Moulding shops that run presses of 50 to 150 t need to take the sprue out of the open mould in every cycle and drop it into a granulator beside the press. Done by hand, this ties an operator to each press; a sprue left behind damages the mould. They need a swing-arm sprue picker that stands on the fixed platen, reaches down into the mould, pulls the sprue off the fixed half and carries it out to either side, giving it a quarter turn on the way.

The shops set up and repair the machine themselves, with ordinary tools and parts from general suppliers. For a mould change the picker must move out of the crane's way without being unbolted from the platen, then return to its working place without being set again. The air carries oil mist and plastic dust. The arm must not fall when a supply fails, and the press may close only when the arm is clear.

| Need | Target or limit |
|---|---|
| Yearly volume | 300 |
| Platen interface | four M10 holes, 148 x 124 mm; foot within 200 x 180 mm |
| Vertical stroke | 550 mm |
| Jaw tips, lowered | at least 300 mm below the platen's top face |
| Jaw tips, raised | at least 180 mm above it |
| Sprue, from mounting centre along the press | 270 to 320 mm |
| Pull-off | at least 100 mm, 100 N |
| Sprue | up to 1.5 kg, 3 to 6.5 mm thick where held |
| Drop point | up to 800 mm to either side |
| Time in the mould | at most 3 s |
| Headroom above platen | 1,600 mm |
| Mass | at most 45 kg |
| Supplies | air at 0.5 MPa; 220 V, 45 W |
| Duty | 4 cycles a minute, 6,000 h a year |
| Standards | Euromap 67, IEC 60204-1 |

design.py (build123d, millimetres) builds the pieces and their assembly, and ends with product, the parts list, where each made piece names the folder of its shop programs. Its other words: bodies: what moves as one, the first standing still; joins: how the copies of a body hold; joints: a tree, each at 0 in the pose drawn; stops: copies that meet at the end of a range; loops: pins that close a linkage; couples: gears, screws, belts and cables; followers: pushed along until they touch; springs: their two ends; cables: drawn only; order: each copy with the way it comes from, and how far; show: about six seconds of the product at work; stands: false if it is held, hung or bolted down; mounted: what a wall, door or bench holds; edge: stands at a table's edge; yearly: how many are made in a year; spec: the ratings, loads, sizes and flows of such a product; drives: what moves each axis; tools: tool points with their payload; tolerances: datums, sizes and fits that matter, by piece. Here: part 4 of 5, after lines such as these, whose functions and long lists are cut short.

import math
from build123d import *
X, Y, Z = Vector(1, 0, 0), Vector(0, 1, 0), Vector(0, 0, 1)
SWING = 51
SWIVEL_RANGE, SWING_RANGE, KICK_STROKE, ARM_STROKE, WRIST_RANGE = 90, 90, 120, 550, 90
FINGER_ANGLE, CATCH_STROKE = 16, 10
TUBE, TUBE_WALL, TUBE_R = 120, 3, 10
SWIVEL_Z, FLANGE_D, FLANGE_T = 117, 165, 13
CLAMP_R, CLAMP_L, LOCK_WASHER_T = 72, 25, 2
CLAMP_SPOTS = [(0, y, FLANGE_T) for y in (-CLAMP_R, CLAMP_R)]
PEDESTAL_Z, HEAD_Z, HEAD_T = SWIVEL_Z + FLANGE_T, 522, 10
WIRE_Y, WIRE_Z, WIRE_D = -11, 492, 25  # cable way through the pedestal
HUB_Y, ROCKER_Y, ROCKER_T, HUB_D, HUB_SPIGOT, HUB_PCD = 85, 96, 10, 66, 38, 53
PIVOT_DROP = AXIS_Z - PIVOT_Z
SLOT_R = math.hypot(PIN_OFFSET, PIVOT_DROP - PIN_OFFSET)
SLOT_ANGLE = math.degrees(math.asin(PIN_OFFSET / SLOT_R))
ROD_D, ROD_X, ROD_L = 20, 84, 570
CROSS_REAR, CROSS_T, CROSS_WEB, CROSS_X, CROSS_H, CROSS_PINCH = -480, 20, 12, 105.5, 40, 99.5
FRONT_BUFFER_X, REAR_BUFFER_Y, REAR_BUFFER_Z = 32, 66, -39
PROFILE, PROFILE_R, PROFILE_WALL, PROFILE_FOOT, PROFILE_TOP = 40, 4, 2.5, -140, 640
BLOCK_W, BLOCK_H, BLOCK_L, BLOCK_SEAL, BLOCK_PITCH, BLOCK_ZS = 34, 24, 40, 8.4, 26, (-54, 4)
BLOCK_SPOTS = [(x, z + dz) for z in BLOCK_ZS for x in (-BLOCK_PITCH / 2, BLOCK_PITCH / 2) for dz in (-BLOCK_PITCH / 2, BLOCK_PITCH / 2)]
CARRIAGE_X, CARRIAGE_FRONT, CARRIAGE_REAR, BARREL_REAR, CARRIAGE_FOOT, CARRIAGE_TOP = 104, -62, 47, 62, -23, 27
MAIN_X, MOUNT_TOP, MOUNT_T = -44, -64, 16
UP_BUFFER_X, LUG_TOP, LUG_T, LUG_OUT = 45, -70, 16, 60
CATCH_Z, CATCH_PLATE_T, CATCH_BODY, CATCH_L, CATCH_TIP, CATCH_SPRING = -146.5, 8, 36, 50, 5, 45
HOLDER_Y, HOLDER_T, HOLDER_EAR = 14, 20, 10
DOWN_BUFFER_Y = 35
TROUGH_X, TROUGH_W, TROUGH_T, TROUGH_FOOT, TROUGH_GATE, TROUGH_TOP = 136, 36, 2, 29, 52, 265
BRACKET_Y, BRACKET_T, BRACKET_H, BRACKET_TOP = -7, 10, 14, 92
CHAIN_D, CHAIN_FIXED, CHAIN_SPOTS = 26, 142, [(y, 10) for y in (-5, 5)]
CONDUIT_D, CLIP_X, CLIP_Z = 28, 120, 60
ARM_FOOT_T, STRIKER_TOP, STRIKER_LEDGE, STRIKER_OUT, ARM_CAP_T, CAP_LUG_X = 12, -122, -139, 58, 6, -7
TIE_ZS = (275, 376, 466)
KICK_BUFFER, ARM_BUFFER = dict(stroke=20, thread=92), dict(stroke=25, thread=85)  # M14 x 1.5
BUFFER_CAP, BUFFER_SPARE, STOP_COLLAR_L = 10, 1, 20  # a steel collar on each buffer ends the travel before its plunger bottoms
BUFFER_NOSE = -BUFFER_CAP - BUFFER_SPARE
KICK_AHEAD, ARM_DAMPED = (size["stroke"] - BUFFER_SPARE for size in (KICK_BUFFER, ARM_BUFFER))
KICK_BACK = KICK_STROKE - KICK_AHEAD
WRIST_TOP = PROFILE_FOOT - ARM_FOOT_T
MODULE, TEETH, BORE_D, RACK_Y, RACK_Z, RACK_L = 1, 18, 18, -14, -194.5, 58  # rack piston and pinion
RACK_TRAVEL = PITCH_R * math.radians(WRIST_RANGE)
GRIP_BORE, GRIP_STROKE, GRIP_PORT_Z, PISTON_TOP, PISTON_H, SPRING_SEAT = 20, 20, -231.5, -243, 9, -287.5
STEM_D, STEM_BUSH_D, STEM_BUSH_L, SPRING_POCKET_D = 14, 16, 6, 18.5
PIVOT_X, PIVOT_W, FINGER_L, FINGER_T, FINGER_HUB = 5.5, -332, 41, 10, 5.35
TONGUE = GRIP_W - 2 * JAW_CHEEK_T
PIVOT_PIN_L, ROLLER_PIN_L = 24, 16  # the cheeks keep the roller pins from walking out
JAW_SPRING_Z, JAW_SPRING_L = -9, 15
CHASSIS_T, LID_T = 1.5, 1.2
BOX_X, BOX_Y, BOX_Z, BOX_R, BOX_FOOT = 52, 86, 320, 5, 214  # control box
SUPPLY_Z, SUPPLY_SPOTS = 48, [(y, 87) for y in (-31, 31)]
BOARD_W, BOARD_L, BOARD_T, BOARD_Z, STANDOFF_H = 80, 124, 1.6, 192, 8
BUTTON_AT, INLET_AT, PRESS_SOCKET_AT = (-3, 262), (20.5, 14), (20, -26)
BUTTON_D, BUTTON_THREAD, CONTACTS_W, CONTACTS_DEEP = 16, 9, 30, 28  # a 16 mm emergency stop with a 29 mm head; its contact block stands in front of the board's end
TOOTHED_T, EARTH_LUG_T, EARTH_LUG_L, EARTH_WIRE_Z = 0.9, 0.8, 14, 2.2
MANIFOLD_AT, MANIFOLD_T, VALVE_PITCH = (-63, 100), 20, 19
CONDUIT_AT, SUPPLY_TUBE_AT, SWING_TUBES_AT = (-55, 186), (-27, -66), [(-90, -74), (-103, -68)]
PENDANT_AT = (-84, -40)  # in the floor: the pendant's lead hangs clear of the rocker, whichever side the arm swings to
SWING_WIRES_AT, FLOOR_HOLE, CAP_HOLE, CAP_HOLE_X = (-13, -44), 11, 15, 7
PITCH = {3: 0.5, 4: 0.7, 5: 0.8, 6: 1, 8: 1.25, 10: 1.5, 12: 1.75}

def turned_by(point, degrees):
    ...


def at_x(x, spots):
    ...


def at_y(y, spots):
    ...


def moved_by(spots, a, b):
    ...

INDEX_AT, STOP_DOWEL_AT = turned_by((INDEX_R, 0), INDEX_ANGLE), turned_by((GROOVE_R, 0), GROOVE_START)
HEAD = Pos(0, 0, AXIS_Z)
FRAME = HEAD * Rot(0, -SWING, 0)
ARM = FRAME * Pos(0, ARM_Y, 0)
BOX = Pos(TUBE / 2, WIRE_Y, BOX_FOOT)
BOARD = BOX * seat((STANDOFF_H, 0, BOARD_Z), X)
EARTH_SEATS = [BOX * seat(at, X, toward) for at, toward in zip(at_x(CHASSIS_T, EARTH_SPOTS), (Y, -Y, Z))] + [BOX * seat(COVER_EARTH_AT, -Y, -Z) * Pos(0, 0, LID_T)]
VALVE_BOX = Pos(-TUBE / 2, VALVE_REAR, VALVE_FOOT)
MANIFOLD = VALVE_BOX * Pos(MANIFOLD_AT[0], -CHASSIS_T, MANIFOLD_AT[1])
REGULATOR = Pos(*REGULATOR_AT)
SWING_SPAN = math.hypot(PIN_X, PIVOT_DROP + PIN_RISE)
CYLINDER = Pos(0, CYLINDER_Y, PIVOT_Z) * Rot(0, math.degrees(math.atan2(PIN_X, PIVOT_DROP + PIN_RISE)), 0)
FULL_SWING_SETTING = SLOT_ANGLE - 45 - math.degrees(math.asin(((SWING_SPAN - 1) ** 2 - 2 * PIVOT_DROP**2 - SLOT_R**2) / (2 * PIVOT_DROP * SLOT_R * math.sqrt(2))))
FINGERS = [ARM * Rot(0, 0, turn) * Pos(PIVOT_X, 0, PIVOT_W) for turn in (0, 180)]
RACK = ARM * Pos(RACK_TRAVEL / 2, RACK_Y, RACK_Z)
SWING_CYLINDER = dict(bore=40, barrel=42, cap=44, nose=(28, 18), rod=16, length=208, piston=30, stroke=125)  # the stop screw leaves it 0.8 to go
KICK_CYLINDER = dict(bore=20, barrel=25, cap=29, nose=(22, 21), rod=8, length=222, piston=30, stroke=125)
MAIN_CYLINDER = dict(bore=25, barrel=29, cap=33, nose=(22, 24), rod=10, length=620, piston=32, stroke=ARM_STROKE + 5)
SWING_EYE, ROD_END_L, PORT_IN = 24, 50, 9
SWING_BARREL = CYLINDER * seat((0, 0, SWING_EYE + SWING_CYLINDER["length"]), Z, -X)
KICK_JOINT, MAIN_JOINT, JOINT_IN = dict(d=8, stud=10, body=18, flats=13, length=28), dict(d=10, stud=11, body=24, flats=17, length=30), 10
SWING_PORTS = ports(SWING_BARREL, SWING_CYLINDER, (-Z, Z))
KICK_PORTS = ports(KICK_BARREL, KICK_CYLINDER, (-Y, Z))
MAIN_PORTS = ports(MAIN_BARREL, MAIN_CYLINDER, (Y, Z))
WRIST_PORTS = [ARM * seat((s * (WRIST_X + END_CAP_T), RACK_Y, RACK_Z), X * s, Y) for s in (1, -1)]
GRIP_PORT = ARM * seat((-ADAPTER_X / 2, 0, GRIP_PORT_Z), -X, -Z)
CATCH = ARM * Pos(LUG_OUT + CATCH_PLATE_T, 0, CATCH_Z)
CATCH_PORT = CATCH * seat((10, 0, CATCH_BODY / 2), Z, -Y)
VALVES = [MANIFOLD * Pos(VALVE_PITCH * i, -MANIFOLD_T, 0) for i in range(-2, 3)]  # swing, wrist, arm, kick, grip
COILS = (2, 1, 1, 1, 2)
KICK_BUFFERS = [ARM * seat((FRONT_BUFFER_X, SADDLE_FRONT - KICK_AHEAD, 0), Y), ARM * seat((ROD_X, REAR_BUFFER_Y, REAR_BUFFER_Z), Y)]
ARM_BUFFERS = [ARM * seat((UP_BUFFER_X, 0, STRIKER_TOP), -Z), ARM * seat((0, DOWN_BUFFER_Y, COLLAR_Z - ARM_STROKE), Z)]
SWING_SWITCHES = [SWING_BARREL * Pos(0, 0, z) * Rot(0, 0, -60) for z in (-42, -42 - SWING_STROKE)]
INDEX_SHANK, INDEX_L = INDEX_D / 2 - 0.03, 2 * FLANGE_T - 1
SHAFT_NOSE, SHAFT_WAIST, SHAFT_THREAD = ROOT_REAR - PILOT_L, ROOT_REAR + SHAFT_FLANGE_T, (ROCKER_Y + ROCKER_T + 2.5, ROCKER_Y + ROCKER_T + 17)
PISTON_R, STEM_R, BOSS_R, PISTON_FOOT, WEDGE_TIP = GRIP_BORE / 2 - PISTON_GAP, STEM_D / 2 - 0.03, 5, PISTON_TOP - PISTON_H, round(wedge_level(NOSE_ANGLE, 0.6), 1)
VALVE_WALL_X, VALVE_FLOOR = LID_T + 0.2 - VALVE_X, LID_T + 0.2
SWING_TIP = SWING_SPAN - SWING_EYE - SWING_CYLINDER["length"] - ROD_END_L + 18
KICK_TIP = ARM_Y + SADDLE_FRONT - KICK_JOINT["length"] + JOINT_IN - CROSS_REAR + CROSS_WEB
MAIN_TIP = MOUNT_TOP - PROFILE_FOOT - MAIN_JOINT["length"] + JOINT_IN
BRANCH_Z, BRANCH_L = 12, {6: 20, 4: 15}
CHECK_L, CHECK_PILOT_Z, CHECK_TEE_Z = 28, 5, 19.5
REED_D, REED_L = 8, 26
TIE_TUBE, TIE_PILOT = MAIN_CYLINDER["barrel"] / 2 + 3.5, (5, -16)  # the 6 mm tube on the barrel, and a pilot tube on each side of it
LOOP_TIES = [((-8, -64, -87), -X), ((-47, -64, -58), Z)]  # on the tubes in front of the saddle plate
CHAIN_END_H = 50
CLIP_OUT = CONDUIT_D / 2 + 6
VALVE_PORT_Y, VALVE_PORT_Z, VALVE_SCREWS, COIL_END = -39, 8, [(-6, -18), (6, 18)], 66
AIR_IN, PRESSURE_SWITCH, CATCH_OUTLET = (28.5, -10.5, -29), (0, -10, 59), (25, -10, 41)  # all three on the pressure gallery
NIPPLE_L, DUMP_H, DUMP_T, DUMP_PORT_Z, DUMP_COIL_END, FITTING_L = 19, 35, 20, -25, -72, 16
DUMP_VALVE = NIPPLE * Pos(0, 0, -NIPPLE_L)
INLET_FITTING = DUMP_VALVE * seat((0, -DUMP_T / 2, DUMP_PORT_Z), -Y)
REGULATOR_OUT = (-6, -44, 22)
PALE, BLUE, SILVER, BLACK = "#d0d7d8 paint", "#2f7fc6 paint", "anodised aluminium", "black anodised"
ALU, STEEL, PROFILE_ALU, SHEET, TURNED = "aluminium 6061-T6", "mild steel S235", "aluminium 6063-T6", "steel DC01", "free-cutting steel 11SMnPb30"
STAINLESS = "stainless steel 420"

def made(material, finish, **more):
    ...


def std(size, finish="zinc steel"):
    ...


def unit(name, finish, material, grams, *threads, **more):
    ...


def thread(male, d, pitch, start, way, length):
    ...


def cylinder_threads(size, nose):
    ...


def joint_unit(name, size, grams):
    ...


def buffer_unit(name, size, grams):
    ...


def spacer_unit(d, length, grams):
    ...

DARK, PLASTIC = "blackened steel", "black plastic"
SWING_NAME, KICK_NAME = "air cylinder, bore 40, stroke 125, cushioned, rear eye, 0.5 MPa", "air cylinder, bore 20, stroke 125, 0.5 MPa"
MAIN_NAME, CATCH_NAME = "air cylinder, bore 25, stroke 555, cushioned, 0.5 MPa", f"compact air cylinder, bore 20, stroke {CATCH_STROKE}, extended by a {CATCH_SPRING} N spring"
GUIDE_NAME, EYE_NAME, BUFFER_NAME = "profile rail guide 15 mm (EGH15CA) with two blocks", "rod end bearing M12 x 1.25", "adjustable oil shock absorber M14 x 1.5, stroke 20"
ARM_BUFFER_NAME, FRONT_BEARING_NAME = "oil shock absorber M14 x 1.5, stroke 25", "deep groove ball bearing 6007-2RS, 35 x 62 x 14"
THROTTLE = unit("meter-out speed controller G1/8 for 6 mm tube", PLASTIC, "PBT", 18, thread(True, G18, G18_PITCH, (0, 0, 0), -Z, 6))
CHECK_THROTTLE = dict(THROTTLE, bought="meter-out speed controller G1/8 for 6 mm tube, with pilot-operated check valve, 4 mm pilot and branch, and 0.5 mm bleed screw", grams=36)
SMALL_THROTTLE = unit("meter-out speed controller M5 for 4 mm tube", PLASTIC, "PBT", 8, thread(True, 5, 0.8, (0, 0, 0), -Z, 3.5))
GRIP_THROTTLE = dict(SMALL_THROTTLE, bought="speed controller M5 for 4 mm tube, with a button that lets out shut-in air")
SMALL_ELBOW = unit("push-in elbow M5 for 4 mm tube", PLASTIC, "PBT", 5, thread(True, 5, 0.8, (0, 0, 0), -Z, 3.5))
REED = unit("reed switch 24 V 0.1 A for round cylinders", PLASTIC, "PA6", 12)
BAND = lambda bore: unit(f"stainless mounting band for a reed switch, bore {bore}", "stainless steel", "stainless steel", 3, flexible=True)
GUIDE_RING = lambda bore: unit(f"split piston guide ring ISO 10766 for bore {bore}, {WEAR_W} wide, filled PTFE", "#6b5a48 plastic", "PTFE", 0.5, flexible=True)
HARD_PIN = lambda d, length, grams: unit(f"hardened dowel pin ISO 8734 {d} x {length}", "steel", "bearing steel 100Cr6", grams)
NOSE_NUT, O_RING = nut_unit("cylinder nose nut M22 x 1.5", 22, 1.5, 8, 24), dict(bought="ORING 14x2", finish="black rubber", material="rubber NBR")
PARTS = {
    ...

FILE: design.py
    "frame": {
        "Swing bearing inner ring": (1, unit(FRONT_BEARING_NAME, "steel", "steel", 50)), "Rear bearing inner ring": (1, std("BEARING 6005", "steel")), "Swing shaft": (1, made("steel C45", DARK)),
        "Bearing spacer": (1, made(TURNED, DARK)), "Hub spacer": (1, made(TURNED, DARK)),
        "Rear key": (1, unit("parallel key DIN 6885 A 8 x 7 x 18", "steel", "steel", 7)),
        "Rocker hub": (1, made("steel C45", "zinc steel")), "Rocker": (1, made(STEEL, "chrome")), "Rocker screw": (6, std("ISO4762 M6x20", DARK)),
        "Shaft washer": (1, std("ISO7089 M20")), "Shaft nut, thread lock": (1, std("ISO4035 M20x1.5")),
        "Root plate": (1, made(ALU, SILVER)), "Root dowel": (1, std("ISO2338 5x16", "steel")), "Root screw": (6, std("ISO4762 M8x40", DARK)), "Root pinch screw": (4, std("ISO4762 M6x45", DARK)),
        "Guide rod": (2, made("hardened shaft steel", "chrome")), "Rod screw": (2, std("ISO4762 M8x25")), "End plate": (1, made(ALU, SILVER)),
        "Side dowel": (4, std("ISO2338 4x16", "steel")), "Side profile": (2, made(PROFILE_ALU, BLUE)), "Side screw": (4, std("ISO4762 M5x10")),
        "Side cap": (2, made("aluminium 5052-H32", BLUE)), "Side cap screw": (4, std("ISO7380 M4x10")),
        "Kick stop": (1, made(ALU, SILVER)), "Stop pinch screw": (1, std("ISO4762 M5x30", DARK)), "Cross member": (1, made(ALU, SILVER)), "Cross pinch screw": (2, std("ISO4762 M5x30", DARK)),
        "Kick cylinder": (1, unit(KICK_NAME, "aluminium", "aluminium", 190, *cylinder_threads(KICK_CYLINDER, True))), "Kick nose nut": (1, NOSE_NUT), "Kick speed controller": (2, THROTTLE),
        "Kick buffer": (2, buffer_unit(BUFFER_NAME, KICK_BUFFER, 75), ["frame", "carriage"]),
        "Kick buffer dial": (2, unit(BUFFER_NAME, "#b5452a paint", "aluminium", 7), ["frame", "carriage"]),
        "Stop collar": (4, unit("hardened stop collar for an M14 x 1.5 shock absorber, thread lock", DARK, "steel", 18, thread(False, 14, 1.5, (0, 0, -STOP_COLLAR_L), Z, STOP_COLLAR_L + BUFFER_NOSE)),
                        ["frame"] + ["carriage"] * 3),
        "Buffer nut": (4, std("ISO4035 M14x1.5", DARK), ["frame"] + ["carriage"] * 3)},
    "front plunger": {"Kick buffer plunger": (2, unit(BUFFER_NAME, DARK, "steel", 10), ["front plunger", "rear plunger"])},
    "rear plunger": {},
    "up plunger": {"Arm buffer plunger": (2, unit(ARM_BUFFER_NAME, DARK, "steel", 10), ["up plunger", "down plunger"])},
    "down plunger": {},
    "swing pin": {
        "Swing pin": (1, unit("cup square bolt DIN 603 M12 x 55, 8.8", "zinc steel", "steel", 72, thread(True, 12, PITCH[12], (0, 0, -55), Z, 30))), "Pin spacer": (1, made(TURNED, DARK)),
        "Rod end ball": (1, unit(EYE_NAME, "steel", "steel", 25)), "Swing pin nut": (1, std("ISO7040 M12"))},
    "swing barrel": {
        "Swing cylinder": (1, unit(SWING_NAME, "stainless steel", "stainless steel", 520, *cylinder_threads(SWING_CYLINDER, False))), "Swing speed controller": (2, CHECK_THROTTLE), "Swing reed switch": (2, REED),
        "Swing switch band": (2, BAND(40))},
    "swing rod": {
        "Swing cylinder rod": (1, unit(SWING_NAME, "chrome", "steel", 400, thread(True, 12, 1.25, (0, 0, SWING_TIP), -Z, 28))), "Rod end nut": (1, std("ISO4035 M12x1.25")),
        "Rod end": (1, unit(EYE_NAME, "zinc steel", "steel", 85, thread(False, 12, 1.25, (0, 0, -ROD_END_L), Z, 22)))},
    "carriage": {
        "Kick cylinder rod": (1, unit(KICK_NAME, "chrome", "steel", 100, thread(True, 8, 1.25, (0, 0, KICK_TIP), -Z, 20))), "Kick rod nut": (1, std("ISO4035 M8")),
        "Floating joint": (1, joint_unit("floating joint M8", KICK_JOINT, 40)),
        "Arm buffer": (2, buffer_unit(ARM_BUFFER_NAME, ARM_BUFFER, 72)),
        "Carriage": (1, made(ALU, SILVER)), "Ball bushing": (4, unit("linear ball bushing LM20UU", "steel", "steel", 87)), "Bushing sleeve": (2, made(ALU, "aluminium")),
        "Keeper washer": (4, unit("large washer ISO 7093 M4", "zinc steel", "steel", 1)), "Keeper screw": (4, std("ISO7380 M4x8", DARK)),
        "Saddle dowel": (2, std("ISO2338 5x16", "steel")), "Saddle plate": (1, made(ALU, SILVER)), "Saddle screw": (8, std("ISO4762 M6x16")), "Block screw": (8, std("ISO4762 M4x12", DARK)),
        "Rail block": (2, unit(GUIDE_NAME, "steel", "steel", 150, *[thread(False, 4, 0.7, p, Y, 6.5) for p in at_y(-BLOCK_H, moved_by(BLOCK_SPOTS[:4], 0, -BLOCK_ZS[0]))])),
        "Cylinder mount": (1, made(ALU, SILVER)),
        "Main cylinder": (1, unit(MAIN_NAME, "aluminium", "aluminium", 400, *cylinder_threads(MAIN_CYLINDER, True))), "Main nose nut": (1, NOSE_NUT), "Arm speed controller": (2, CHECK_THROTTLE),
        "Arm reed switch": (1, REED), "Arm switch band": (1, BAND(25)), "Cable tie": (3, unit("cable tie 7 x 200", PLASTIC, "PA6", 2, flexible=True)),
        "Tube tie": (2, unit("cable tie 4.8 x 120", PLASTIC, "PA6", 0.5, flexible=True)),
        "Buffer lug": (1, made(ALU, BLACK)), "Catch plate": (1, made(ALU, SILVER)), "Catch plate screw": (2, std("ISO4762 M5x16")),
        "Catch cylinder": (1, unit(CATCH_NAME, "aluminium", "aluminium", 115, thread(False, 5, 0.8, (10, 0, CATCH_BODY / 2), -Z, 6))), "Catch screw": (2, std("ISO4762 M4x50", DARK)), "Catch elbow": (1, SMALL_ELBOW),
        "Buffer holder": (1, made(ALU, SILVER)), "Holder screw": (2, std("ISO4762 M6x20")),
        "Chain trough": (1, made(SHEET, "#e6e7ec paint")), "Trough screw": (2, std("ISO7380 M5x12")), "Trough link screw": (2, std("ISO4762 M4x6")),
        "Trough bracket": (1, made(ALU, SILVER)), "Bracket screw": (2, std("ISO4762 M5x25")),
        "Drag chain end link": (2, unit("end link of drag chain 20 x 24, R55, with threaded inserts", PLASTIC, "PA6-GF30", 16, *[thread(False, 4, 0.7, p, X, 5) for p in at_x(0, CHAIN_SPOTS)]), ["carriage", "arm"]),
        "Conduit clip": (1, unit("clip for 28 mm corrugated conduit", PLASTIC, "PA6", 8)), "Conduit clip screw": (1, std("ISO7380 M4x8")), "Conduit clip nut": (1, std("CLINCH M4"))},
    "catch": {"Catch pin": (1, unit(CATCH_NAME, "chrome", "steel", 30))},
    "arm": {
        "Arm profile": (1, made(PROFILE_ALU, BLUE)), "Rail": (1, unit(GUIDE_NAME, DARK, "steel", 880)), "Rail screw": (12, std("ISO4762 M4x12")),
        "Main cylinder rod": (1, unit(MAIN_NAME, "chrome", "steel", 430, thread(True, 10, 1.25, (0, 0, MAIN_TIP), -Z, 22))), "Main rod nut": (1, std("ISO4035 M10x1.25")),
        "Main floating joint": (1, joint_unit("floating joint M10 x 1.25, 0.5 offset, 5 degrees", MAIN_JOINT, 70)),
        "Depth stop": (1, made(ALU, BLACK)), "Slot nut": (1, made(STEEL, "zinc steel")), "Depth stop screw": (2, std("ISO4762 M6x30", DARK)),
        "Clamp knob": (1, unit("ball knob 22 with M8 x 13 stud", PLASTIC, "bakelite", 16, thread(True, 8, 1.25, (0, 0, 0), -Z, 13))),
        "Arm cap": (1, made(ALU, BLACK)), "Arm cap screw": (4, std("ISO4762 M5x16", DARK)), "Cap link screw": (2, std("ISO7380 M4x10")),
        "Cap grommet": (1, unit("rubber grommet for a 15 mm hole", "black rubber", "rubber", 0.8)),
        "Arm foot": (1, made(ALU, BLACK)), "Arm foot screw": (4, std("ISO4762 M5x16")), "Wrist housing": (1, made(ALU, SILVER)), "Wrist screw": (4, std("ISO4762 M4x16")),
        "Wrist end cap": (2, made(ALU, BLACK)), "End cap seal": (2, dict(O_RING, bought="ORING 18x1.5")), "End cap screw": (8, std("ISO4762 M3x10")),
        "Wrist speed controller": (2, SMALL_THROTTLE),
        "Wrist wave spring": (1, unit("bearing preload wave spring for a 24 bore, two nested turns 0.3 thick, 3.4 free, 130 N at 1.6", "steel", "spring steel", 0.8, flexible=True)),
        "Upper wrist bearing outer ring": (1, std("BEARING 6901", "steel")), "Lower wrist bearing outer ring": (1, std("BEARING 6900", "steel")),
        "Wrist cover": (1, made(SHEET, DARK)), "Wrist cover screw": (2, std("ISO7380 M3x6"))},
    "wrist rack": {"Rack piston": (1, made(STAINLESS, "stainless steel")), "Rack seal": (2, O_RING), "Rack guide ring": (2, GUIDE_RING(BORE_D))},
    "hand": {
        "Pinion shaft": (1, made("alloy steel 42CrMo4", DARK)), "Upper wrist bearing inner ring": (1, std("BEARING 6901", "steel")), "Lower wrist bearing inner ring": (1, std("BEARING 6900", "steel")),
        "Gripper adapter": (1, made(ALU, BLACK)), "Adapter set screw": (1, std("ISO4026 M5x10")), "Adapter screw": (4, std("ISO4762 M3x25")), "Adapter front screw": (4, std("ISO7380 M3x6")),
        "Stem bush": (1, unit(f"polymer plain bush {STEM_D} x {STEM_BUSH_D} x {STEM_BUSH_L}", "#3c4046 plastic", "PA6-GF30", 0.4)), "Cheek pin": (2, unit("slotted spring pin ISO 8752 3 x 26", "zinc steel", "spring steel", 0.9)),
        "Adapter seal": (1, dict(O_RING, bought="ORING 20x1.5")), "Gripper body": (1, made(ALU, SILVER)), "Gripper elbow": (1, GRIP_THROTTLE), "Piston spring": (1, made("spring steel", "steel")),
        "Jaw cheek": (2, made(ALU, BLACK)), "Cheek post": (2, spacer_unit(3, TONGUE, 3)), "Cheek screw": (8, std("ISO7380 M3x10")),
        "Pivot pin": (2, HARD_PIN(4, PIVOT_PIN_L, 2.4)), "Pivot spacer": (4, made("brass C360", "brass")), "Opening spring": (1, made("spring steel", "steel")),
        "Grip proximity switch": (1, unit("magnetic proximity switch for cylinders, 24 V, NPN, normally open", "#b9bcc0 plastic", "PBT", 12)), "Switch screw": (1, std("ISO7380 M3x6"))},
    "grip piston": {
        "Gripper piston": (1, made(STAINLESS, "stainless steel")), "Piston seal": (1, dict(O_RING, bought="ORING 16x2")), "Piston guide ring": (1, GUIDE_RING(GRIP_BORE)),
        "Piston magnet": (1, unit("bonded NdFeB ring magnet 19 x 10.1 x 3, epoxy coated", "#3c4046 plastic", "NdFeB", 3.6))},
    "right finger": {
        "Finger": (2, made("steel C45", DARK), ["right finger", "left finger"]), "Roller": (2, made("bearing steel 100Cr6", "steel"), ["right finger", "left finger"]),
        "Roller pin": (2, HARD_PIN(3, ROLLER_PIN_L, 0.9), ["right finger", "left finger"])},
    "left finger": {}}
COUNT = {name: row[0] for rows in PARTS.values() for name, row in rows.items()}


def listed(name, spec):
    """A made piece gets its folder, and its fine threads."""
    own = {"Swing shaft": [thread(True, 20, 1.5, (0, 0, SHAFT_THREAD[0]), Z, SHAFT_THREAD[1] - SHAFT_THREAD[0])],
           "Cross member": [thread(False, 14, 1.5, (FRONT_BUFFER_X, 0, 0), -Y, CROSS_WEB)], "Buffer holder": [thread(False, 14, 1.5, (ROD_X, 0, REAR_BUFFER_Z), Y, HOLDER_T)],
           "Buffer lug": [thread(False, 14, 1.5, (UP_BUFFER_X, 0, 0), -Z, LUG_T)], "Carriage": [thread(False, 14, 1.5, (0, DOWN_BUFFER_Y, CARRIAGE_TOP), -Z, 22)],
           "Arm foot": [thread(False, 10, 1.25, (MAIN_X, 0, 0), -Z, ARM_FOOT_T)]}
    return spec if "bought" in spec else dict(spec, folder=name.lower().replace(" ", "_"), **({"threads": own[name]} if name in own else {}))


def copies(*names):
    """A piece's name stands for all its copies."""
    return [copy for name in names for copy in ([f"{name}-{i + 1}" for i in range(COUNT[name])] if name in COUNT else [name])]


def some(name, *numbers):
    return [f"{name}-{n}" for n in numbers]


def members(body):
    return [f"{name}-{i + 1}" for home, rows in PARTS.items() for name, row in rows.items() for i in range(row[0]) if (row[2][i] if len(row) > 2 else home) == body]


def spot(place, x=0, y=0, z=0):
    return [round(c, 3) for c in (place * Pos(x, y, z)).position]


def way(place, direction):
    return [round(c, 6) for c in ((place * Pos(direction)).position - place.position).normalized()]


ACROSS, UP_ARM = Vector(way(FRAME, X)), Vector(way(FRAME, Z))
ALONG_CYLINDER = Vector(way(CYLINDER, Z))


def put(names, side=None, travel=30, **more):
    return {"put": copies(*([names] if isinstance(names, str) else names)), **({"from": list(side), "travel": travel} if side else {}), **more}


def group(name, *steps):
    return {"group": name, "steps": list(steps)}


def fitting(name, places):
    return [put(copy, Vector(way(place, Z)), 12) for copy, place in zip(copies(name), places)]


# ---- Tubes and wires ----
def via(body, place, *points):
    """Points of a cable on one body; a point may be followed by the cable's direction there."""
    return [[body, spot(place, *p[:3]), *([way(place, p[3])] if len(p) > 3 else [])] for p in points]


def bend(start, heading, centre, degrees=90):
    """A round bend that leaves start along heading, about a centre that is measured from start."""
    centre, turns = Vector(centre), [turned_by((1, 0), a) for a in range(45, degrees + 1, 45)]
    return [(*(Vector(start) + heading * centre.length * s + centre * (1 - c)), heading * c + centre.normalized() * s) for c, s in turns]


def mouth(body, place, tube, leaving=False):
    """A tube's end in an elbow."""
    ends = [(BRANCH_L[tube] + 3, 0, BRANCH_Z, -X), (BRANCH_L[tube] - 5, 0, BRANCH_Z, -X)]
    return via(body, place, *ends)


def check_mouth(body, place, z=BRANCH_Z):
    return via(body, place, (CHECK_L + 3, 0, z, -X), (CHECK_L - 5, 0, z, -X))


def out_of_check(body, place, centre, degrees=90, z=BRANCH_Z):
    return via(body, place, *bend((CHECK_L + 3, 0, z), X, centre, degrees))


def pilot_tube(body, start, end, run):
    """From the branch at one port of a cylinder to the pilot at the other."""
    return wire(4, backward(check_mouth(body, start, CHECK_TEE_Z)), run, check_mouth(body, end, CHECK_PILOT_Z), finish="#dfe3e4 plastic")


def strand(body, place, path, a, b):
    """Runs beside a carrier's middle line, by a along y and b square to it."""
    points = [Vector(p[:3]) for p in path]
    out = []
    for i, p in enumerate(points):
        along = (path[i][3] if len(path[i]) > 3 else points[min(i + 1, len(points) - 1)] - points[max(i - 1, 0)]).normalized()
        side = along.cross(Y).normalized()
        out.append((*(p + side.cross(along) * a + side * b), along))
    return via(body, place, *out)


CONDUIT_START = [(VALVE_WALL_X - 8, *CONDUIT_AT, -X), (VALVE_WALL_X - 34, *CONDUIT_AT, -X)]
CONDUIT_LOOP = [(-248, 318, 270), (-205, 285, 388), (-159, 260, 424), (-92, 225, 430), (-19, 180, 396), (52, 130, 313), (93, 85, 216), (116, 48, 125),
                (CLIP_X, TROUGH_W / 2 + CLIP_OUT, CLIP_Z + 20, -Z), (CLIP_X, TROUGH_W / 2 + CLIP_OUT, CLIP_Z - 2, -Z)]
CHAIN_X, CHAIN_BACK, CHAIN_BEND = TROUGH_X - TROUGH_T - CHAIN_D / 2, CAP_LUG_X + CHAIN_D / 2, 742
CHAIN_R = (CHAIN_X - CHAIN_BACK) / 2
CHAIN_START = [(CHAIN_X, 0, CHAIN_FIXED + CHAIN_END_H, Z)]
CHAIN_LOOP = [(CHAIN_X - CHAIN_R + x, 0, CHAIN_BEND + z, Vector(-z, 0, x).normalized()) for x, z in (turned_by((CHAIN_R, 0), a) for a in range(0, 181, 45))]
CHAIN_LOOP.append((CHAIN_BACK, 0, PROFILE_TOP + ARM_CAP_T + CHAIN_END_H, -Z))


def conduit(a=0, b=0):
    inner = [(VALVE_WALL_X + 14, *CONDUIT_AT, -X)] * bool(a or b)
    return strand("column", VALVE_BOX, inner + CONDUIT_START, a, b) + strand("carriage", ARM, CONDUIT_LOOP, a, b)


def chain(a=0, b=0):
    return strand("carriage", ARM, CHAIN_START, a, b) + strand("arm", ARM, CHAIN_LOOP, a, b)


def conduit_mouth(a, b):
    return Vector(CONDUIT_LOOP[-1][:3]) + Vector(b, a, 0)


def onto_the_carriage(a, b):
    return conduit(a, b) + via("carriage", ARM, *bend(conduit_mouth(a, b), -Z, (-14, -12, 0)))


def down_the_arm(lane, a, b):
    """Through the conduit, in a half circle into the trough, over the chain and down inside the arm to the wrist."""
    start, x = conduit_mouth(*lane), CHAIN_X - 2 - b
    return (conduit(*lane) + via("carriage", ARM, *bend(start, -Z, (Vector(x, a + 5, start.Z) - start) / 2, 180), (x, a + 5, BRACKET_TOP + 6, Z), (x, a, CHAIN_FIXED + 18, Z)) + chain(a, b)
            + via("arm", ARM, (CHAIN_BACK + 1 + b, a, PROFILE_TOP + 8, -Z), (CHAIN_BACK + 1 + b, a, PROFILE_TOP - 10, -Z), (b, a + 1, PROFILE_TOP - 100, -Z), (b, a + 1, WRIST_TOP + 2, -Z)))


def from_valve(number, upper, rise=1):
    """The tube turns up, or down if rise is -1; the one that has to pass the other port leans aside."""
    z = VALVE_PORT_Z if upper else -VALVE_PORT_Z
    start, centre = (0, VALVE_PORT_Y - 1, z), (0, 0, 18 * rise) if z * rise > 0 else (6, 0, 20 * rise)
    return via("column", VALVES[number], (0, VALVE_PORT_Y + 5, z, -Y), (*start, -Y), *bend(start, -Y, centre), (centre[0], VALVE_PORT_Y - 21, 42 * rise, Z * rise))


def round_the_saddle(y, spread):
    """Over the carriage, and down in front of the saddle plate to the first tie."""
    (x, _, z), along = LOOP_TIES[0]
    return via("carriage", ARM, (82, -9, 48 + spread), (62 + spread, -57, 37 + spread), (59 + spread, y - 7, 12), (53 + spread, y - 6, -20),
               (34 + spread, y, -60 - spread), (x + 3, y, z + 3 - spread, along), (x - 3, y, z + 3 - spread, along))


def up_the_left(y, spread, body="carriage"):
    """Through the second tie. The kick's tubes hang free beyond it: that bow is their slack."""
    (x, _, z), along = LOOP_TIES[1]
    return via("carriage", ARM, (x + 3 - spread, y, z - 3, along), (x + 3 - spread, y, z + 3, along)) + via(body, ARM, (-49 - spread, y, 24))


def tube(d, *runs):
    return {"d": d, "finish": "#2468b4 plastic", "through": sum(runs, [])}


def wire(d, *runs, finish="black rubber"):
    return {"d": d, "finish": finish, "through": sum(runs, [])}


# The board's plugs, in its own x and y, and the height at which their wires leave. No two have the same number of poles.
PLUGS = {"supply": (-22, -56), "stop": (-26.5, -12), "valves": (35, 38), "switches": (-35, 34), "press": (35, -2), "safety": (35, -37), "pendant": (-35, -8)}
PLUG_TOP = BOARD_T + 7


def plug(name, x=0, y=0, arriving=False):
    px, py = PLUGS[name]
    points = [(px + x, py + y, PLUG_TOP - 1, Z), (px + x, py + y, PLUG_TOP + 5, Z)]
    return via("column", BOARD, *([(*p[:3], -Z) for p in points[::-1]] if arriving else points))


def through_pedestal(y, z):
    return via("column", Pos(0, WIRE_Y + y, WIRE_Z + z), (TUBE / 2 + 8, 0, 0, -X), (-TUBE / 2 - 8, 0, 0, -X))


def to_valve_box(name, along, y, z):
    """Up the left of the control box, and over the stop button's contact block."""
    return plug(name, 0, along) + via("column", BOX, (26 + z, -30 + y / 2, 250), (26 + z, y - 24, 280 + z), (22 + z / 2, y - 9, 287 + z)) + through_pedestal(y, z)

def to_earth(number):
    """A wire's end in the ring terminal on this stud."""
    return via("column", EARTH_SEATS[number], *[(EARTH_LUG_L + x, 0, TOOTHED_T + EARTH_WIRE_Z, -X) for x in (1, -4)])


def backward(run):
    return [[body, at, *[[-c for c in along] for along in rest]] for body, at, *rest in run[::-1]]


FAN_OUT = (-42, -56, 196)  # where the valve cable parts into its leads


def coil_lead(number, side):
    """The lower coils' leads go down between the valves."""
    up = (FAN_OUT[1] + MANIFOLD_T + CHASSIS_T, FAN_OUT[2] - MANIFOLD_AT[1])
    beside = VALVE_PITCH / 2 * (1 if number < 2 else -1)
    run = [(0, -32, up[1] - 10, -Z)] if side > 0 else [(beside, -42, COIL_END + 6, -Z), (beside, -42, -COIL_END - 4, -Z), (beside / 2, -37, -COIL_END - 11)]
    return via("column", VALVE_BOX, FAN_OUT) + via("column", VALVES[number], *run, (0, -32, side * (COIL_END + 4), -Z * side), (0, -32, side * (COIL_END - 2), -Z * side))


def to_swing_cylinder(i):
    x, y = SWING_TUBES_AT[i]
    return via("column", VALVE_BOX, (x, y, 12, -Z), (x, y, -4, -Z), (x + 12, y + 2, -30), (x + 42, y + 8, -38), (-22 - 6 * i, -26, -31), (-14 - 6 * i, 28, -31))


# Rails: mains 220 V 0.4 A from the inlet (switch and fuse) to the supply; 24 V 1.9 A from the supply to the board; 5 V 0.1 A made on the board.
# Stop and guard, two channels: the stop button, the pendant's stop, the press's stop and its gate lie in series with the coils of two force-guided relays (K5, K6),
# whose contacts in series feed all eight valve coils (0.1 A each, six on at most; Q2 to Q9, the 7 mm cable) and the four permit relays (K1 to K4; Q10 to Q13).
# The other two contacts of each stop button open the press's two stop loops. Either the arm-up or the swung-out reed switch works K7 by wire, on the press's own 24 V:
# it is "mould area free", and lies in series with the permit to close. K8 (Q14) is on while the robot works with the press; off, it gives "no robot" and all four permits
# (mould open and close, ejector back and forward). All of that goes by the two cables to the press socket, as Euromap 67 asks.
# Inputs, by optocouplers: swing in, swing out and arm up (reed switches), sprue held (magnetic switch), air pressure; mould open and shut, ejector back and forward, and auto from the press.
# Air, 0.5 MPa: regulator, 8 mm to the dump valve and the manifold, 6 mm to swing, arm and kick, 4 mm to wrist, gripper and catch.
# At rest the arm's valve lifts, the kick's draws the carriage forward and the wrist's turns it home; the swing's stays where it was, and the gripper's shuts its air in.
# So the soft start fills one side of each cylinder, and the first stroke, which waits for the pressure switch, has air to throttle.
# The catch is fed from the manifold, as the lifting side is at rest: it begins to draw back at 0.19 MPa, when the air has carried the loaded arm since 0.13 MPa.
# A stop empties the manifold, and the check valves on the ports of arm and swing shut: each opens only while the cylinder's other line has pressure, so a burst tube drops nothing.
CABLES = [
    wire(CONDUIT_D, conduit(), finish=PLASTIC),  # corrugated conduit
    wire(CHAIN_D, chain(), finish=PLASTIC),  # drag chain, drawn round
    tube(8, via("column", REGULATOR, (*REGULATOR_OUT[:2], REGULATOR_OUT[2] - 5, Z), (*REGULATOR_OUT[:2], REGULATOR_OUT[2] + 10, Z)), via("column", VALVE_BOX, (*SUPPLY_TUBE_AT, -4, Z), (*SUPPLY_TUBE_AT, 4, Z)),
         via("column", INLET_FITTING, (0, 0, FITTING_L + 1, -Z), (0, 0, FITTING_L - 5, -Z))),
    *[tube(6, from_valve(0, i, -1), to_swing_cylinder(1 - i), backward(out_of_check("swing barrel", SWING_PORTS[i], (0, y, 22))), check_mouth("swing barrel", SWING_PORTS[i])) for i, y in enumerate((-8, 8))],
    pilot_tube("swing barrel", *SWING_PORTS, via("swing barrel", SWING_PORTS[0], (55, 8, 18), (95, 9, 8), (130, 3, 5))),
    pilot_tube("swing barrel", *SWING_PORTS[::-1], via("swing barrel", SWING_PORTS[0], (135, 8, 18), (95, 6, 14), (60, 1, 6))),
    tube(6, from_valve(2, True), onto_the_carriage(0, 8.5), round_the_saddle(-61, 0), up_the_left(-61, 0),
         via("carriage", ARM, (MAIN_X - 2, -40, 70), (MAIN_X, -TIE_TUBE, 130, Z), (MAIN_X, -TIE_TUBE, TIE_ZS[-1] + 10, Z)), check_mouth("carriage", MAIN_PORTS[1])),
    tube(6, from_valve(2, False), onto_the_carriage(6, 6), round_the_saddle(-61, 6), backward(out_of_check("carriage", MAIN_PORTS[0], (0, 17, 17), 180)), check_mouth("carriage", MAIN_PORTS[0])),
    pilot_tube("carriage", *MAIN_PORTS, out_of_check("carriage", MAIN_PORTS[0], (0, -12, -2), 180, CHECK_TEE_Z)
               + via("carriage", ARM, (-53, -23, -30), *[(MAIN_X + TIE_PILOT[0], TIE_PILOT[1], z, Z) for z in (-8, TIE_ZS[-1] + 16)])),
    pilot_tube("carriage", *MAIN_PORTS[::-1], via("carriage", ARM, (MAIN_X - 6, -26, TIE_ZS[-1] + 30), *[(MAIN_X - TIE_PILOT[0], TIE_PILOT[1], z, -Z) for z in (TIE_ZS[-1] + 8, -14)], (-66, -17, -31, -X))
               + backward(out_of_check("carriage", MAIN_PORTS[0], (0, -12, -1), 180, CHECK_PILOT_Z))),
    tube(6, from_valve(3, False), onto_the_carriage(8.5, 0), round_the_saddle(-67, 0), up_the_left(-67, 0, "frame"), via("frame", FRAME, (-52, -446, 70), (-50, -490, 48)), mouth("frame", KICK_PORTS[0], 6)),
    tube(6, from_valve(3, True), onto_the_carriage(6, -6), round_the_saddle(-67, 6), up_the_left(-67, 6, "frame"), via("frame", FRAME, (-58, -448, 78), (-46, -520, 46), (-16, -590, 14), (-8, -645, 18)), mouth("frame", KICK_PORTS[1], 6)),
    tube(4, via("column", MANIFOLD, (*CATCH_OUTLET[:2], CATCH_OUTLET[2] - 5, Z), (*CATCH_OUTLET[:2], COIL_END - 4, Z), *bend((*CATCH_OUTLET[:2], COIL_END - 4), Z, (-10, -12, 0))), onto_the_carriage(0, -8.5),
         via("carriage", ARM, (78, -9, 45), (57, -58, 31), (53, -72, 0), (48, -66, -36), (66, -50, -50), (82, -45, -72), (83, -38, -100)), mouth("carriage", CATCH_PORT, 4)),
    tube(4, from_valve(1, True), down_the_arm((-6, -6), -3, 3), via("arm", ARM, (6, 11, -166), (24, 36, -174), (50, 34, -188)), mouth("arm", WRIST_PORTS[0], 4)),
    tube(4, from_valve(1, False), down_the_arm((-8.5, 0), -3, -3), via("arm", ARM, (-6, 11, -166), (-24, 36, -174), (-50, 34, -188)), mouth("arm", WRIST_PORTS[1], 4)),
    tube(4, from_valve(4, True), down_the_arm((-6, 6), 3, 3), via("arm", ARM, (2, 16, -166), (-12, 44, -190), (-40, 22, -220)), via("hand", ARM, (-62, -4, -240), (-56, -4, -264), (-39, 0, -269)), mouth("hand", GRIP_PORT, 4)),
    wire(3, to_valve_box("switches", -5, -6, 3), down_the_arm((2, 2), 3, -3), via("arm", ARM, (-2, 20, -163), (-16, 38, -186), (-40, 15, -220)),
         via("hand", ARM, (-56, -8, -226), (-62, -8, -250), (-48, -6, -276), (-28, 0, -284, X), (-20, 0, -284, X))),
    wire(3, to_valve_box("switches", 0, -6.5, -0.5), conduit(-2, -2), via("carriage", ARM, (100, 54, 40), (20, 54, 40), (-34, 34, 50), (MAIN_X, TIE_TUBE + 1, 110, Z), (MAIN_X, TIE_TUBE + 1, MOUNT_TOP + MAIN_CYLINDER["length"] - 53, Z))),
    *[wire(3, to_valve_box("switches", 10 - 5 * i, -5.5 + 3 * i, -4 - 2 * i), via("column", VALVE_BOX, (-20, -76, 150, -Z), (-30, -76, 40, -Z)), via("column", VALVE_BOX, (*SWING_WIRES_AT, 8, -Z), (*SWING_WIRES_AT, -6, -Z), (-8, -10, -30), (-8, 26, -30)),
           via("swing barrel", SWING_SWITCHES[i], (30, 0, s * 34), (25, 0, s * REED_L / 2, -Z * s))) for i, s in enumerate((-1, 1))],
    wire(3, to_valve_box("switches", -10, -3.5, 6), via("column", MANIFOLD, (*PRESSURE_SWITCH[:2], PRESSURE_SWITCH[2] + 10, -Z), (*PRESSURE_SWITCH, -Z))),
    wire(7, plug("valves"), via("column", BOX, (37, 32, 250), (30, 21, 279)), through_pedestal(4.5, 1.5), via("column", VALVE_BOX, (-26, -50, 182), FAN_OUT)),
    *[wire(2, coil_lead(i, side)) for i, coils in enumerate(COILS) for side in (1, -1)[:coils]],
    wire(2, via("column", VALVE_BOX, FAN_OUT, (-22, -30, 190), (-10, -12, 150, -Z), (-10, -12, 76, -Z)), via("column", DUMP_VALVE, (14, 8.5, 11, -X), (-10, 8.5, 11, -X), (-40, 6, 5), (-48, 4, -5, -Z))),
    wire(6, to_valve_box("pendant", 0, -1.5, -0.5), via("column", VALVE_BOX, (-29, -64, 164), (-33, -71, 140, -Z), (-33, -71, 100, -Z), (-58, -58, 62),
         (*PENDANT_AT, VALVE_FLOOR + 22, -Z), (*PENDANT_AT, VALVE_FLOOR + 16, -Z))),
    *[wire(6, plug(name), via("column", BOX, (42, 30 - 2 * y, 140), (40, 6 - 2 * y, 84), (34, -22 - y, 48), (PRESS_SOCKET_AT[0], PRESS_SOCKET_AT[1] - y, 22, -Z), (PRESS_SOCKET_AT[0], PRESS_SOCKET_AT[1] - y, LID_T + 16, -Z)))
      for name, y in (("press", 3.2), ("safety", -3.2))],
    wire(5, plug("stop"), via("column", BOX, (38, -24, 198), (32, -12, 224), (BOX_X - CONTACTS_DEEP - 3, BUTTON_AT[0], BUTTON_AT[1] - 16, Z), (BOX_X - CONTACTS_DEEP - 3, BUTTON_AT[0], BUTTON_AT[1] - 8, Z))),
    *[wire(2, via("column", BOX, (CHASSIS_T + 14, y, SUPPLY_Z - 6, X), (34, y, 52), (34, y - 4, 126)), plug("supply", x, arriving=True), finish=colour) for y, x, colour in ((-16, -1.25, "red plastic"), (-9, 1.25, "black plastic"))],
    *[wire(2.5, via("column", BOX, (x, y, LID_T + 22, Z), (CHASSIS_T + 8, y, SUPPLY_Z - 12, Z)), finish=colour) for x, y, colour in ((14, 17, "brown plastic"), (14, 10, "blue plastic"))],
    wire(2.5, via("column", BOX, (16, -4, LID_T + 22, Z), (12, -8, 31)), to_earth(0), finish="#7fb030 plastic"),  # protective earth
    wire(2.5, via("column", BOX, (CHASSIS_T + 8, 2, SUPPLY_Z - 12, -Z), (6, 8, 30)), to_earth(1), finish="#7fb030 plastic"),
    wire(2.5, backward(to_earth(2)), via("column", BOX, (14, -34, 86), (34, -32, 112), (44, -6, 118), (46, 2, 72), (43, 24, 60)), to_earth(3),
         finish="#7fb030 plastic")]  # the cover's earth, slack enough to lay the cover aside

RUNNERS, EARTH_STACK = copies("Rail block"), ("Earth toothed washer", "Earth terminal", "Earth washer", "Earth nut")
ORDER = [
    put("Foot plate"), put("Stub", Z), put("Lower flange", Z), put("Name plate", X), put("Name plate screw", X, 10),
    group("pedestal", put("Pedestal"), put("Pivot boss", Y, 125), put("Upper flange", -Z), put("Head plate", Z), put("Housing dowel", Z, 20), put("Swivel stop dowel", -Z, 15),
          put(some("Rivet nut", 1, 2, 3, 4), X, 15), put(some("Rivet nut", 5, 6, 7, 8, 9), -X, 15)),
    put("@pedestal", Z), put("Index pin", Z, 30), put("Swivel lock washer", Z, 60), put("Swivel clamp screw", Z, 80), put("Retaining ring", -Z, 115), put("Retaining ring screw", -Z, 20),
    group("spindle", put("Swing shaft"), put("Root dowel", -Y, 12), put("Bearing cover", Y, 195), put(["Swing bearing outer ring", "Swing bearing inner ring"], Y, 185), put("Bearing spacer", Y, 170)),
    group("head", put("Swing housing"), put("@spindle", -Y, 200), put(some("Bearing cover screw", 1, 2, 3, 4), -Y, 15),
          put(["Rear bearing outer ring", "Rear bearing inner ring"], Y, 70), put("Swing wave spring", Y, 60), put("Rear cover", Y, 60),
          put(some("Bearing cover screw", 5, 6, 7, 8), Y, 15), put("Hub spacer", Y, 60), put("Rear key", UP_ARM, 10)),
    put("@head", Z), put("Housing screw", Z),
    put("Swing stop", Y, 20), put("Swing stop fixing screw", Y, 30), group("stop screw", put("Swing stop screw"), put("Swing stop nut", -Z, 50)), put("@stop screw", Z, 45),
    put("Rocker hub", Y, 45), put("Rocker", Y, 35), put("Rocker screw", Y, 25), put("Shaft washer", Y, 20), put("Shaft nut, thread lock", Y, 20),
    put("Swing pin", -Y, 60), put("Pin spacer", Y, 45),
    group("swing drive", put(["Swing cylinder", "Swing cylinder rod"]), put("Swing reed switch", Vector(way(SWING_SWITCHES[0], X)), 10),
          put("Swing switch band", in_place="tied"), put("Rod end nut", ALONG_CYLINDER), put(["Rod end", "Rod end ball"], ALONG_CYLINDER),
          *fitting("Swing speed controller", SWING_PORTS)),
    put("@swing drive", Y, 45), put("Pivot shoulder screw", Y, 40), put("Swing pin nut", Y, 20),
    group("control box", put("Control chassis"), put(["Standoff", *some("Earth stud", 1, 2, 3)], -X, 15), put(some("Cover nut", 1, 2), Z, 5), put(some("Cover nut", 3, 4), -Z, 5),
          *[put(some(name, 1, 2, 3), X, 15) for name in EARTH_STACK], put("Mains inlet", -Z),
          put("Press socket", -Z, 20), put("Press socket nut", Z, 18), put("Control board", X, 15), put("Board screw", X, 10)),
    put("@control box", X), put(some("Chassis screw", 1, 2), X, 15), put("Power supply", X, 55), put(some("Chassis screw", 3, 4), X, 15), put("Grommet-1", X, 12),
    group("cover", put("Control cover"), put("Earth stud-4", Y, 15), *[put(some(name, 4), -Y, 15) for name in EARTH_STACK],
          put("Stop button", X, 20), put("Stop button nut", -X, 20), put("Stop contact block", -X, 10)),
    put("@cover", X, 60), put(some("Control cover screw", 1, 2), -Z, 10), put(some("Control cover screw", 3, 4), Z, 10),
    put("Valve box", -X), put("Valve box screw", -X, 15), put("Grommet-2", -X, 12), put("Tube grommet", -Z, 8), put("Conduit gland", -X, 15), put("Gland nut", X, 12), put("Socket", -Z, 20), put("Socket nut", Z, 18),
    group("valves", put("Manifold"), put("Nipple", -Z, 12), put("Dump valve", -Z, 12), put("Inlet fitting", -Y, 12),
          put(["Swing valve", "Wrist valve", "Valve", "Grip valve"], -Y, 10), put("Valve screw", -Y, 40)),
    put("@valves", -Y, 90), put("Lid pillar", -Y, 90), put("Back screw", Y, 12), put("Valve lid", -Y, 15), put("Valve lid screw", -Y, 12),
    put("Filter regulator", -X), put("Regulator screw", -X, 14),
    # The rods are pinched with the root plate lying on a surface plate, so that their ends are flush with its rear face.
    group("rods", put("Root plate"), put("Guide rod", -Y, 40), put("Root pinch screw", UP_ARM, 50)),
    put("@rods", -Y, 15), put("Root screw", -Y, 55), put("Kick stop", -Y, 520), put("Stop pinch screw", -ACROSS, 35),
    group("carriage", put("Carriage"), put(some("Ball bushing", 1, 2), -Y, 125), put("Bushing sleeve", -Y, 85), put(some("Ball bushing", 3, 4), -Y, 50),
          put("Keeper washer", -Y, 5), put("Keeper screw", -Y, 10), put("Saddle dowel", -Y, 12),
          put("Buffer holder", -UP_ARM, 10), put("Holder screw", -UP_ARM, 25), put(["Kick buffer-2", "Kick buffer dial-2", "Kick buffer plunger-2"], -Y, 80), put("Buffer nut-2", -Y, 95), put("Stop collar-2", Y, 45),
          put(["Arm buffer-2", "Arm buffer plunger-2"], UP_ARM, 45), put("Buffer nut-4", UP_ARM, 55), put("Stop collar-4", UP_ARM, 40), put("Trough bracket", UP_ARM, 10), put("Bracket screw", UP_ARM, 30),
          group("trough", put("Chain trough"), put("Conduit clip nut", -Y, 6)), put("@trough", ACROSS, 30), put("Trough screw", ACROSS, 15),
          put("Drag chain end link-1", -ACROSS, 30), put("Trough link screw", ACROSS, 10), put("Conduit clip", Y, 10), put("Conduit clip screw", Y, 10)),
    put("@carriage", -Y, 400),
    group("wrist", put("Wrist housing"), put(["Lower wrist bearing outer ring", "Lower wrist bearing inner ring"], UP_ARM, 60),
          # The leading seal goes on with the rack pushed 4.5 out at the far end, so that neither seal meets the pinion's opening. Rack and bore are greased.
          group("rack", put("Rack piston"), put(["Rack guide ring", "Rack seal-2"], in_place="opened")), put("@rack", ACROSS, 65), put("Rack seal-1", in_place="opened"), put("Pinion shaft", UP_ARM, 80),
          put(["Upper wrist bearing outer ring", "Upper wrist bearing inner ring"], UP_ARM, 35), put("Wrist wave spring", UP_ARM, 28), put("Wrist cover", UP_ARM, 28), put("Wrist cover screw", UP_ARM, 10),
          group("right cap", put("Wrist end cap-1"), put("End cap seal-1", in_place="opened")), put("@right cap", ACROSS, 12), put(some("End cap screw", 1, 2, 3, 4), ACROSS, 12),
          group("left cap", put("Wrist end cap-2"), put("End cap seal-2", in_place="opened")), put("@left cap", -ACROSS, 12), put(some("End cap screw", 5, 6, 7, 8), -ACROSS, 12),
          *fitting("Wrist speed controller", WRIST_PORTS)),
    group("gripper", put("Gripper body"), put("Stem bush", UP_ARM, 60), put("Piston spring", UP_ARM, 55),
          group("piston", put("Gripper piston"), put(["Piston seal", "Piston guide ring"], in_place="opened"), put("Piston magnet", UP_ARM, 12)), put("@piston", UP_ARM, 85),
          put("Adapter seal", UP_ARM, 8), put("Gripper adapter", UP_ARM, 10), put("Adapter screw", UP_ARM, 30), put("Adapter front screw", -Y, 10), put("Gripper elbow", -ACROSS, 10),
          put("Jaw cheek-2", Y, 10), put("Cheek post", -Y, 20), put(some("Cheek screw", 5, 6, 7, 8), Y, 12), put("Pivot pin", -Y, 30), put(some("Pivot spacer", 3, 4), -Y, 25),
          group("right jaw", put("Finger-1"), put("Roller-1", UP_ARM, 10), put("Roller pin-1", -Y, 16)), group("left jaw", put("Finger-2"), put("Roller-2", UP_ARM, 10), put("Roller pin-2", -Y, 16)),
          group("jaws", put("@right jaw"), put("Opening spring", -ACROSS, 10), put("@left jaw", -ACROSS, 15)), put("@jaws", -Y, 25),
          put(some("Pivot spacer", 1, 2), -Y, 12), put("Jaw cheek-1", -Y, 10), put("Cheek pin", -Y, 30), put(some("Cheek screw", 1, 2, 3, 4), -Y, 12),
          put("Grip proximity switch", -ACROSS, 10), put("Switch screw", -ACROSS, 8)),
    group("arm", put("Arm profile"), put(["Rail", *RUNNERS], -Y, 10), put(some("Rail screw", 1, *range(4, 13)), -Y, 25),
          put(some("Rail screw", 2, 3), -Y, 25, aside={copy: list(UP_ARM * 130) for copy in RUNNERS}),
          put("Slot nut", UP_ARM, 35), put("Depth stop", Y, 45), put("Depth stop screw", Y, 35), put("Clamp knob", ACROSS, 15),
          put("Arm cap", UP_ARM, 10), put("Cap grommet", UP_ARM, 20), put("Arm cap screw", UP_ARM, 20), put("Drag chain end link-2", UP_ARM, 25), put("Cap link screw", -ACROSS, 12),
          put("Arm foot", -UP_ARM, 25), put("Arm foot screw", -UP_ARM, 22), put("@wrist", -UP_ARM, 10), put("Wrist screw", UP_ARM, 22), put("Main floating joint", UP_ARM, 15),
          put("@gripper", -UP_ARM, 22), put("Adapter set screw", -Y, 12)),
    put("@arm", -Y, 360),
    group("catch", put("Buffer lug"), put(["Arm buffer-1", "Arm buffer plunger-1"], UP_ARM, 55), put("Buffer nut-3", UP_ARM, 55), put("Stop collar-3", -UP_ARM, 25),
          put("Catch plate", ACROSS, 10), put("Catch plate screw", ACROSS, 20),
          put(["Catch cylinder", "Catch pin"], ACROSS, 15), put("Catch screw", ACROSS, 60), put("Catch elbow", UP_ARM, 8)),
    group("saddle", put("Saddle plate"), put("@catch", Y, 20), put(some("Saddle screw", 7, 8), -Y, 25)),
    put("@saddle", -Y, 95), put(some("Saddle screw", 1, 2, 3, 4), -Y, 25), put("Block screw", -Y, 20),
    put("Cylinder mount", -ACROSS, 50), put(some("Saddle screw", 5, 6), -Y, 25),
    put("Main rod nut", -ACROSS, 25), put("Main nose nut", -ACROSS, 40), put(["Main cylinder", "Main cylinder rod"], UP_ARM, 185),
    *fitting("Arm speed controller", MAIN_PORTS), put("Arm reed switch", Y, 10), put(["Arm switch band", "Cable tie", "Tube tie"], in_place="tied"), put("Floating joint", -Y, 12),
    group("kick drive", put("Cross member"), put(["Kick buffer-1", "Kick buffer dial-1", "Kick buffer plunger-1"], -Y, 100), put("Buffer nut-1", -Y, 55), put("Stop collar-1", Y, 45),
          put(["Kick cylinder", "Kick cylinder rod"], -Y, 85),
          put("Kick nose nut", Y, 70), put("Kick rod nut", Y, 18), *fitting("Kick speed controller", KICK_PORTS)),
    put("@kick drive", -Y, 200), put("Cross pinch screw", UP_ARM, 35),
    put("Side profile-1", ACROSS, 10), put(some("Side screw", 1, 2), ACROSS, 35), put("Side profile-2", -ACROSS, 10), put(some("Side screw", 3, 4), -ACROSS, 35), put("Side cap", Y, 8), put("Side cap screw", Y, 12),
    group("end", put("End plate"), put("Side dowel", Y, 12)),
    {"put": ["@end"], "path": [list(Y * -10), list(UP_ARM * -60)]}, put("Rod screw", -Y, 35)]


def joint(name, kind, on, moves, at, axis, span=None, **more):
    return {"name": name, "type": kind, "on": on, "moves": moves, "at": at, "axis": list(axis), **({"range": span} if span else {}), **more}


def pairs(first, second, how):
    first, second = copies(first), copies(second)
    return [[a, second[i % len(second)], how] for i, a in enumerate(first)]


# Each buffer's plunger: its joint, the body that carries it, its place and size, how far it is pressed with the arm up, and what it meets.
PLUNGERS = [("front plunger", "frame", KICK_BUFFERS[0], KICK_BUFFER, 0, ["Kick buffer plunger-1", "Saddle plate-1"]),
            ("rear plunger", "carriage", KICK_BUFFERS[1], KICK_BUFFER, 0, ["Kick buffer plunger-2", "Kick stop-1"]),
            ("up plunger", "carriage", ARM_BUFFERS[0], ARM_BUFFER, ARM_DAMPED, ["Arm buffer plunger-1", "Arm foot-1"]),
            ("down plunger", "carriage", ARM_BUFFERS[1], ARM_BUFFER, 0, ["Arm buffer plunger-2", "Depth stop-1"])]
CLAMP_TURNS = 360 * (CLAMP_L / PITCH[8] + 1)
AIR = 0.5  # MPa
PUSH = lambda bore: round(AIR * math.pi * bore**2 / 4)
SWING_ARM = (PIVOT_DROP - SLOT_R * math.cos(math.radians(SLOT_ANGLE - FULL_SWING_SETTING))) * PIVOT_DROP / SWING_SPAN / 1000

product = {
    "name": "Swing-arm sprue picker robot, pneumatic, 550 mm stroke",
    "yearly": 300,
    "pieces": {name: listed(name, row[1]) for rows in PARTS.values() for name, row in rows.items()},
    "bodies": {body: members(body) for body in PARTS},
    "joins": [
        # Fillet welds, MIG.
        *[[f"{a}-1", f"{b}-1", "weld"] for a, b in (("Stub", "Foot plate"), ("Stub", "Lower flange"), ("Pedestal", "Upper flange"), ("Pedestal", "Head plate"), ("Pivot boss", "Pedestal"))],
        *pairs("Housing dowel", "Head plate", "press"), *pairs("Saddle dowel", "Carriage", "press"), *pairs("Side dowel", "End plate", "press"), *pairs("Swivel stop dowel", "Upper flange", "press"),
        *pairs("Root dowel", "Swing shaft", "press"), *pairs("Cheek pin", "Jaw cheek-1", "press"), *pairs("Cheek pin", "Jaw cheek-2", "press"),
        # The locating bearing of each pair has light press fits (k6, M7); the other one's outer ring slides in H7, and a wave spring takes up the lengths' scatter.
        *pairs("Swing bearing inner ring", "Swing shaft", "press"), *pairs("Swing bearing outer ring", "Swing housing", "press"),
        *[pair for end in ("Upper", "Lower") for pair in pairs(f"{end} wrist bearing inner ring", "Pinion shaft", "press")], *pairs("Lower wrist bearing outer ring", "Wrist housing", "press"),
        *pairs("Roller pin", "Finger", "press"), *pairs("Stem bush", "Gripper body", "press"), *pairs("Piston magnet", "Gripper piston", "glue"),
        # Standoffs, studs and sheet nuts are self-clinching, and rivet nuts are upset behind the wall
        *pairs("Standoff", "Control chassis", "press"), *[[copy, "Control chassis-1", "press"] for copy in some("Earth stud", 1, 2, 3)], *pairs("Earth stud-4", "Control cover", "press"),
        *pairs("Stop contact block", "Stop button", "snap"),
        *pairs("Cover nut", "Control chassis", "press"), *pairs("Conduit clip nut", "Chain trough", "press"), *pairs("Rivet nut", "Pedestal", "crimp"), *pairs("Mains inlet", "Control chassis", "snap"),
        *[[f"{name}-1", rod, "clamp"] for name in ("Root plate", "Cross member") for rod in copies("Guide rod")], *pairs("Kick stop", "Guide rod-1", "clamp"),
        # The switch bands are drawn tight by a small screw
        *pairs("Swing switch band", "Swing cylinder", "tie"), *pairs("Swing switch band", "Swing reed switch", "tie"),
        *pairs("Arm switch band", "Main cylinder", "tie"), *pairs("Arm switch band", "Arm reed switch", "tie"), *pairs("Cable tie", "Main cylinder", "tie")],
    "joints": [
        # The swivel is turned by hand for a mould change, with the arm up, the pin and the two clamp screws taken out.
        joint("swivel", "hinge", "base", "column", [0, 0, SWIVEL_Z], Z, [0, SWIVEL_RANGE], after={"index pin": FLANGE_T + 2, "front clamp": CLAMP_TURNS, "rear clamp": CLAMP_TURNS},
              holds_by=["Upper flange-1", "Lower flange-1"]),
        *[joint(name, "screw", "base", name, [x, y, PEDESTAL_Z], Z, [0, CLAMP_TURNS], pitch=PITCH[8], comes_out=True) for name, (x, y, _) in zip(("front clamp", "rear clamp"), CLAMP_SPOTS)],
        joint("index pin", "slide", "column", "index pin", spot(Pos(*INDEX_AT, PEDESTAL_Z)), Z, [0, INDEX_L - 2.5], comes_out=True),
        joint("swing", "hinge", "column", "frame", spot(HEAD), -Y, [-SWING, SWING_RANGE - SWING], after={"swing setting": round(FULL_SWING_SETTING, 2)}),
        joint("swing setting", "hinge", "frame", "swing pin", spot(FRAME, 0, ROCKER_Y, -PIVOT_DROP), -Y, [0, round(2 * SLOT_ANGLE, 2)], after={"swing": -SWING}, holds_by=["Pin spacer-1", "Rocker-1"]),
        joint("cylinder pivot", "hinge", "column", "swing barrel", spot(CYLINDER), Y),
        joint("swing stroke", "slide", "swing barrel", "swing rod", spot(SWING_BARREL), ALONG_CYLINDER, [-SWING_CYLINDER["stroke"], 0]),
        joint("kick", "slide", "frame", "carriage", spot(ARM), Y, [-KICK_AHEAD, KICK_BACK]),
        joint("arm", "slide", "carriage", "arm", spot(ARM), -UP_ARM, [0, ARM_STROKE]),
        *[joint(name, "slide", on, name, spot(at), way(at, -Z), [-pressed, size["stroke"] - pressed]) for name, on, at, size, pressed, _ in PLUNGERS],
        joint("catch", "slide", "carriage", "catch", spot(CATCH), -ACROSS, [0, CATCH_STROKE]),
        joint("wrist", "hinge", "arm", "hand", spot(ARM, z=RACK_Z), -UP_ARM, [0, WRIST_RANGE]),
        joint("wrist rack", "slide", "arm", "wrist rack", spot(RACK), -ACROSS, [0, round(RACK_TRAVEL, 3)]),
        joint("grip", "slide", "hand", "grip piston", spot(ARM, z=PISTON_TOP), -UP_ARM, [0, GRIP_STROKE]),
        joint("right finger", "hinge", "hand", "right finger", spot(FINGERS[0]), Y, [0, FINGER_ANGLE]),
        joint("left finger", "hinge", "hand", "left finger", spot(FINGERS[1]), -Y, [0, FINGER_ANGLE])],
    "loops": [{"between": ["swing rod", "swing pin"], "at": spot(CYLINDER, z=SWING_SPAN), "axis": [0, 1, 0]}],
    "couples": [{"follows": "wrist", "drive": "wrist rack", "ratio": WRIST_RANGE / RACK_TRAVEL, "between": ["Pinion shaft-1", "Rack piston-1"]}],
    "followers": [{"joint": name, "between": [f"Roller-{i}", "Gripper piston-1"], "toward": -1} for i, name in ((1, "right finger"), (2, "left finger"))]
                 + [{"joint": name, "between": between, "toward": -1} for name, *_, between in PLUNGERS],
    "stops": [{"joint": name, "at": at, "between": between} for name, at, between in (
        ("index pin", 0, ["Index pin-1", "Upper flange-1"]), ("swing", -SWING, ["Rocker-1", "Swing stop screw-1"]),
        ("kick", -KICK_AHEAD, ["Saddle plate-1", "Stop collar-1"]), ("kick", KICK_BACK, ["Stop collar-2", "Kick stop-1"]),
        ("arm", 0, ["Arm foot-1", "Stop collar-3"]), ("arm", ARM_STROKE, ["Depth stop-1", "Stop collar-4"]),
        ("wrist rack", 0, ["Rack piston-1", "Wrist end cap-1"]), ("wrist rack", round(RACK_TRAVEL, 3), ["Rack piston-1", "Wrist end cap-2"]),
        ("catch", 0, ["Catch pin-1", "Catch cylinder-1"]), ("catch", CATCH_STROKE, ["Catch pin-1", "Catch cylinder-1"]))],
    "springs": [{"copy": "Piston spring-1", "from": ["hand", spot(ARM, z=SPRING_SEAT)], "to": ["grip piston", spot(ARM, z=PISTON_FOOT)]},
                {"copy": "Opening spring-1", "from": ["left finger", spot(ARM, -JAW_SPRING_L / 2, 0, PIVOT_W + JAW_SPRING_Z)], "to": ["right finger", spot(ARM, JAW_SPRING_L / 2, 0, PIVOT_W + JAW_SPRING_Z)]}],
